**Background**

Laboratories and equipment builders join small vacuum lines with KF16 flanges to ISO 2861: two identical flanges held by a hand-tightened clamp. Forelines, gauge ports and vent lines are opened often for service. Each joint needs an insert that lines up the flanges and keeps air out. The flanges and clamp are already on site.

**Goals**

- Seal from 1e-6 mbar to 2 bar absolute, with a helium leak of at most 1e-8 Pa·m³/s in a short spray test.
- Work from 0 to 130 °C, including bake-out at 130 °C.
- Keep the line's nominal 16 mm bore fully open.
- Hold the two flange axes within 0.3 mm of each other.
- Survive 20 openings of the joint without replacement.
- Stay in one piece when picked up and fitted by hand.

**Constraints**

- Each flange has a recess 17.2 mm in diameter and 2.5 mm deep. Its flat sealing face reaches out to 30 mm.
- The clamped flange faces must stand 3.9 mm apart, within 0.1 mm.
- Before the clamp is tightened, nothing may stand outside the 30 mm flange rims, or the clamp can't close over them.
- Fitters use no torque wrench. An over-tightened clamp can press the joint with 2 kN, and this must not change the gap permanently.
- The product meets air, nitrogen, argon and mineral pump-oil vapour. Glue and grease are not allowed in the vacuum.
- Volume is 50,000 a year. The maker is a vacuum-seal shop. Assembly is by hand, without fixtures.

## Design

**What the joint asks for**

The flanges fix most of the room. Their faces end up 3.9 mm apart and each recess adds 2.5 mm, so there is 8.9 mm between the recess floors. I have to centre two flanges, seal between their faces and stop them at the right gap, all around an open 16 mm bore.

The air load is small. On a seal circle of about 23.5 mm, one atmosphere presses with 434 mm² × 0.101 MPa = 44 N. At 2 bar absolute, a similar force tries to part the flanges. The heavy case is the fitter: 2 kN from an over-tightened clamp.

**Who seals and who stops**

A soft metal gasket would stand the heat, but it takes its shape from the first clamping and wouldn't seal reliably through 20 openings. An all-rubber ring would seal, but nothing would stop the clamp, so the gap and the squeeze would depend on the fitter's hand. I split the work: a metal ring centres and stops, and a rubber O-ring around it seals.

Bonding the rubber to the metal would keep them together, but it puts glue in the vacuum and scraps a good metal ring with every worn seal. The O-ring will hold itself on by its own stretch.

**Centring within 0.3 mm without choking the line**

The metal ring is a sleeve with a rib around its middle. Each end of the sleeve is a spigot that enters a recess. At 17 mm in 17.2 mm, a flange can shift 0.1 mm off the ring's axis. Two flanges shifted opposite ways are 0.2 mm apart, or 0.23 mm with both spigots at the bottom of their ±0.03 mm tolerance. A 16.8 mm spigot would slip in more easily, but would allow 0.4 mm.

A 16 mm bore, like the line's, would be fully open only with the ring centred. Off centre, the ring would cover about 0.1 mm of the line's bore on one side, even with flared ends. So the bore is 16.3 mm all the way through. The smallest spigots let the ring shift by 0.115 mm, which leaves 16.3 − 2 × 0.115 = 16.07 mm clear. The spigot walls are then 0.35 mm thick.

Overall width is 8 mm, so each spigot is 2.05 mm long. It stops 0.45 mm short of the recess floor and carries no clamp load. It is also long enough to be about 1.5 mm inside the recess when the flange first touches the rubber, so centring comes before squeezing. Chamfers of 0.1 mm lead it in.

**The stop**

The rib is 3.9 mm wide, which is the required gap, and 19.6 mm in diameter. The radius at each spigot's root is 0.1 mm, so it ends at 17.2 mm and a centred flange lands on the flat.

The weakest section under the clamp load lies between the bore and the root of the O-ring's seat: π/4 × (18.6² − 16.3²) = 63 mm². At 2 kN that is 32 MPa. The load enters about 0.42 mm outside the middle of this 1.15 mm section, and the bending raises the peak to about 32 × (1 + 6 × 0.42/1.15) = 102 MPa. Stainless steel 304 yields at about 205 MPa. Aluminium could also be made to carry this, but the spigot ends are thin and get knocked in service, so I take the steel.

**How thick the rubber may be**

The gap decides the cord. A 4 mm cord, stretched onto the seat, measures 3.95 mm and would be squeezed by only 1%. A 5.33 mm cord on the same bore has too much rubber: squeezed to 3.9 mm, it would spread to about 31 mm, beyond the flange rims.

I choose the standard 18 × 5 mm size. The seat's root is 18.6 mm, which stretches the O-ring by 3.3% and thins its cord to 4.94 mm. It then stands 0.52 mm proud of the rib on each side, and the squeeze at the stop is (4.94 − 3.9)/4.94 = 21%. With the rib at 4.0 mm it is still 19%.

The seat is a concave groove of 2.6 mm radius, a little more open than the cord. Its lips stand 0.5 mm above the root. On a plain cylinder the O-ring could slide off sideways; here it must stretch again to climb a lip. Between groove and chamfer each lip keeps a flat about 0.3 mm wide, so there is no knife edge against the rubber.

For the compound, nitrile is doubtful at 130 °C and EPDM swells in mineral oil. FKM at 75 Shore A suits both.

**Making 50,000 a year**

That is about 200 a working day. The metal ring is turned from seamless tube on a CNC lathe, in one grip, so that spigots, rib sides, seat and bore run true to each other. A casting or pressing would still need turning on the spigots, stops and seat. A round insert smaller than the seat radius cuts the groove. The parted end is a spigot's tip, which neither seals nor stops anything. Tumbling removes burrs; washing and passivating leave a clean surface without a coating.

The O-ring is compression moulded. The mould splits at mid-height, so the flash lies on the inner and outer diameters, away from the two sealing bands. The cavity is cut about 3% large for shrinkage. After deflashing and washing, a post-cure drives out volatiles that would otherwise come off in the vacuum. Both pieces are made in-house; nothing is bought finished.

**Putting it together**

Both pieces are cleaned first. The assembler holds the metal ring, hooks the O-ring into one side of the seat and eases it over the lip along the axis. Its bore opens from 18 to 19.6 mm, a 9% stretch that fingers can manage. Then comes a look for twist and for equal height on both sides. Samples are leak-tested between standard flanges, and the seals are bagged.

**Check against the brief**

- *Bore:* met, 16.07 mm clear with the smallest spigots fully to one side in 17.2 mm recesses, a margin of 0.07 mm. The bore must therefore not be turned below 16.23 mm, and oversize recesses eat into the same margin.
- *Flange alignment:* met, 0.23 mm with the smallest spigots in 17.2 mm recesses. Recesses more than 0.07 mm over size would use up the margin.
- *Gap:* met for centred flanges, 3.9 ± 0.1 mm. If a flange with a sharp recess edge sits fully to one side, the edge can ride on the root radius until it slides back to centre, so closing off centre is to be tested. If it stays there, it adds up to 0.1 mm per flange, and two flanges miss the limit. The rib's sides need a relief in place of the radius, which isn't in the model yet.
- *2 kN clamp load:* met for centred flanges, about 102 MPa against 205 MPa, or about 160 MPa at 130 °C. Off centre, a sharp recess edge could dent the root radius, so that is to be tested too; the relief would remove this contact.
- *Inside the 30 mm rims before tightening:* met, 28.5 mm. Once squeezed, the rubber spreads to about 29.8 mm, since its volume stays the same. A cord 0.1 mm over size, or 5% of swelling when hot, takes it to about 30.2 mm, so clearance inside the closed clamp is to be tested.
- *Vacuum and leak rate:* to be tested. The small pocket between rib and rubber empties only past the metal contact, which may slow pump-down.
- *2 bar absolute:* to be tested. One bar of overpressure pushes the O-ring outward with π × 18.6 × 3.9 × 0.1 = 23 N. Squeezing the rubber takes an estimated 320 N, so friction should hold it. There is no outer ring behind it, and I would rate it no higher than 2.5 bar.
- *0 to 130 °C:* within the usual range of FKM; the seal after bake-out is to be tested.
- *Gases:* met for air, nitrogen, argon and mineral-oil vapour. Ammonia, amines and ketones need another compound.
- *20 openings:* to be tested. The rubber will wear first, and it can be replaced by hand, but it has to last the 20 openings.
- *Handling as one piece:* met, by the stretch and the lips: the O-ring sits at 18.6 mm and must open to 19.6 mm to come off.
- *No glue or grease, assembly by hand:* met.
- *50,000 a year:* to be tested, by timing the lathe work and the moulding.

The thinnest place is the spigot's end, where the chamfer leaves a face 0.25 mm wide. It carries no clamp load, but a dropped ring can be dented there. The open bore leaves no room for a thicker wall, so this stays open: dropped rings have to be tried in a 17.2 mm recess, and if they jam, the spigots must be shortened.

design.py (build123d, millimetres) builds the pieces and their assembly, and ends with product, the parts list, where each made piece names the folder of its shop programs. Its other words: bodies: what moves as one, the first standing still; order: each copy with the way it comes from, and how far; stands: false if it is held, hung or bolted down; part_of: the larger machine; yearly: how many are made in a year; spec: the ratings, loads, sizes and flows of such a product.

FILE: design.py
from build123d import *


# Centering ring
SPIGOT_D = 17  # ISO 2861 KF16: enters the flange's recess, 17.2 x 2.5 deep
WIDTH = 8  # ISO 2861, over both spigots
RIB_W = 3.9  # ISO 2861: the metal stop between the flange faces
RIB_D = 19.6
BORE = 16.3  # keeps the line's 16 mm open with the ring off centre
SEAT_D = 18.6  # root of the seat, stretches the O-ring by 3.3%
SEAT_R = 2.6  # a little more open than the cord
ROOT_R = 0.1
EDGE = 0.1  # chamfer on spigots and rib

# O-ring: ISO 2861 KF16, 18 x 5, squeezed 21% when the flanges meet the rib
# Drawn as moulded, into the seat that it grips by its stretch
O_RING_BORE = 18
CORD = 5

OUTSIDE_D = O_RING_BORE + 2 * CORD
FITTED_CORD = CORD * ((O_RING_BORE + CORD) / (SEAT_D + CORD)) ** 0.5  # the stretched rubber keeps its volume
FITTED_D = round(SEAT_D + 2 * FITTED_CORD, 1)  # over the O-ring on its seat
SEAT_CENTRE_D = SEAT_D + 2 * SEAT_R
AXIS_Z = OUTSIDE_D / 2


def make_centering_ring():
    with BuildPart() as ring:
        # Sleeve and rib
        Cylinder(SPIGOT_D / 2, WIDTH)
        Cylinder(RIB_D / 2, RIB_W)
        spigot_edges, rib_edges = ring.edges().filter_by(GeomType.CIRCLE).group_by(SortBy.RADIUS)
        rear_tip, *roots, front_tip = spigot_edges.sort_by(Axis.Z)
        chamfer([rear_tip, front_tip, *rib_edges], EDGE)
        fillet(roots, ROOT_R)
        # Seat for the O-ring
        Torus(SEAT_CENTRE_D / 2, SEAT_R, mode=Mode.SUBTRACT)
        # Bore
        Hole(BORE / 2)
    return ring.part


def make_o_ring():
    with BuildPart() as o_ring:
        with BuildSketch(Plane.XZ):
            with Locations(((O_RING_BORE + CORD) / 2, 0)):
                Circle(CORD / 2)
        revolve(axis=Axis.Z)
    return o_ring.part


if __name__ == "__main__":
    on_edge = Location((0, 0, AXIS_Z), (90, 0, 0))
    assembly = Compound(children=[
        on_edge * make_centering_ring(),  # Centering ring-1
        on_edge * make_o_ring(),  # O-ring-1
    ])

product = {
    "name": "KF16 centering ring with O-ring",
    "yearly": 50000,
    "pieces": {
        "Centering ring": {"folder": "centering_ring", "material": "stainless steel 304", "finish": "stainless steel"},
        "O-ring": {"folder": "o_ring", "material": "rubber FKM", "finish": "#5e4241 rubber"},
    },
    "bodies": {"seal": ["Centering ring-1", "O-ring-1"]},
    "order": [
        {"put": ["Centering ring-1"]},
        {"put": ["O-ring-1"], "from": [0, -1, 0], "travel": WIDTH},  # stretched over one lip; its own tension holds it
    ],
    "stands": False,  # clamped between two flanges
    "part_of": "vacuum line",
    "spec": {
        "size": [FITTED_D, WIDTH, FITTED_D],
        "grams": 6,
        "mates": [["Centering ring-1", "KF16 ring"]],
        "vacuum": ["Centering ring-1", "O-ring-1"],
        "wetted": ["Centering ring-1", "O-ring-1"],
        "meets": ["air", "N2", "Ar"],
        "mbar": 1e-7,
        "bar": 2.5,  # absolute, with no outer ring
        "bake_c": 150,
        "range_c": [-5, 200],
        "flows": [{"of": "air", "in": [0, EDGE - WIDTH / 2, AXIS_Z], "out": [0, WIDTH / 2 - EDGE, AXIS_Z], "bore": BORE}],
    },
}
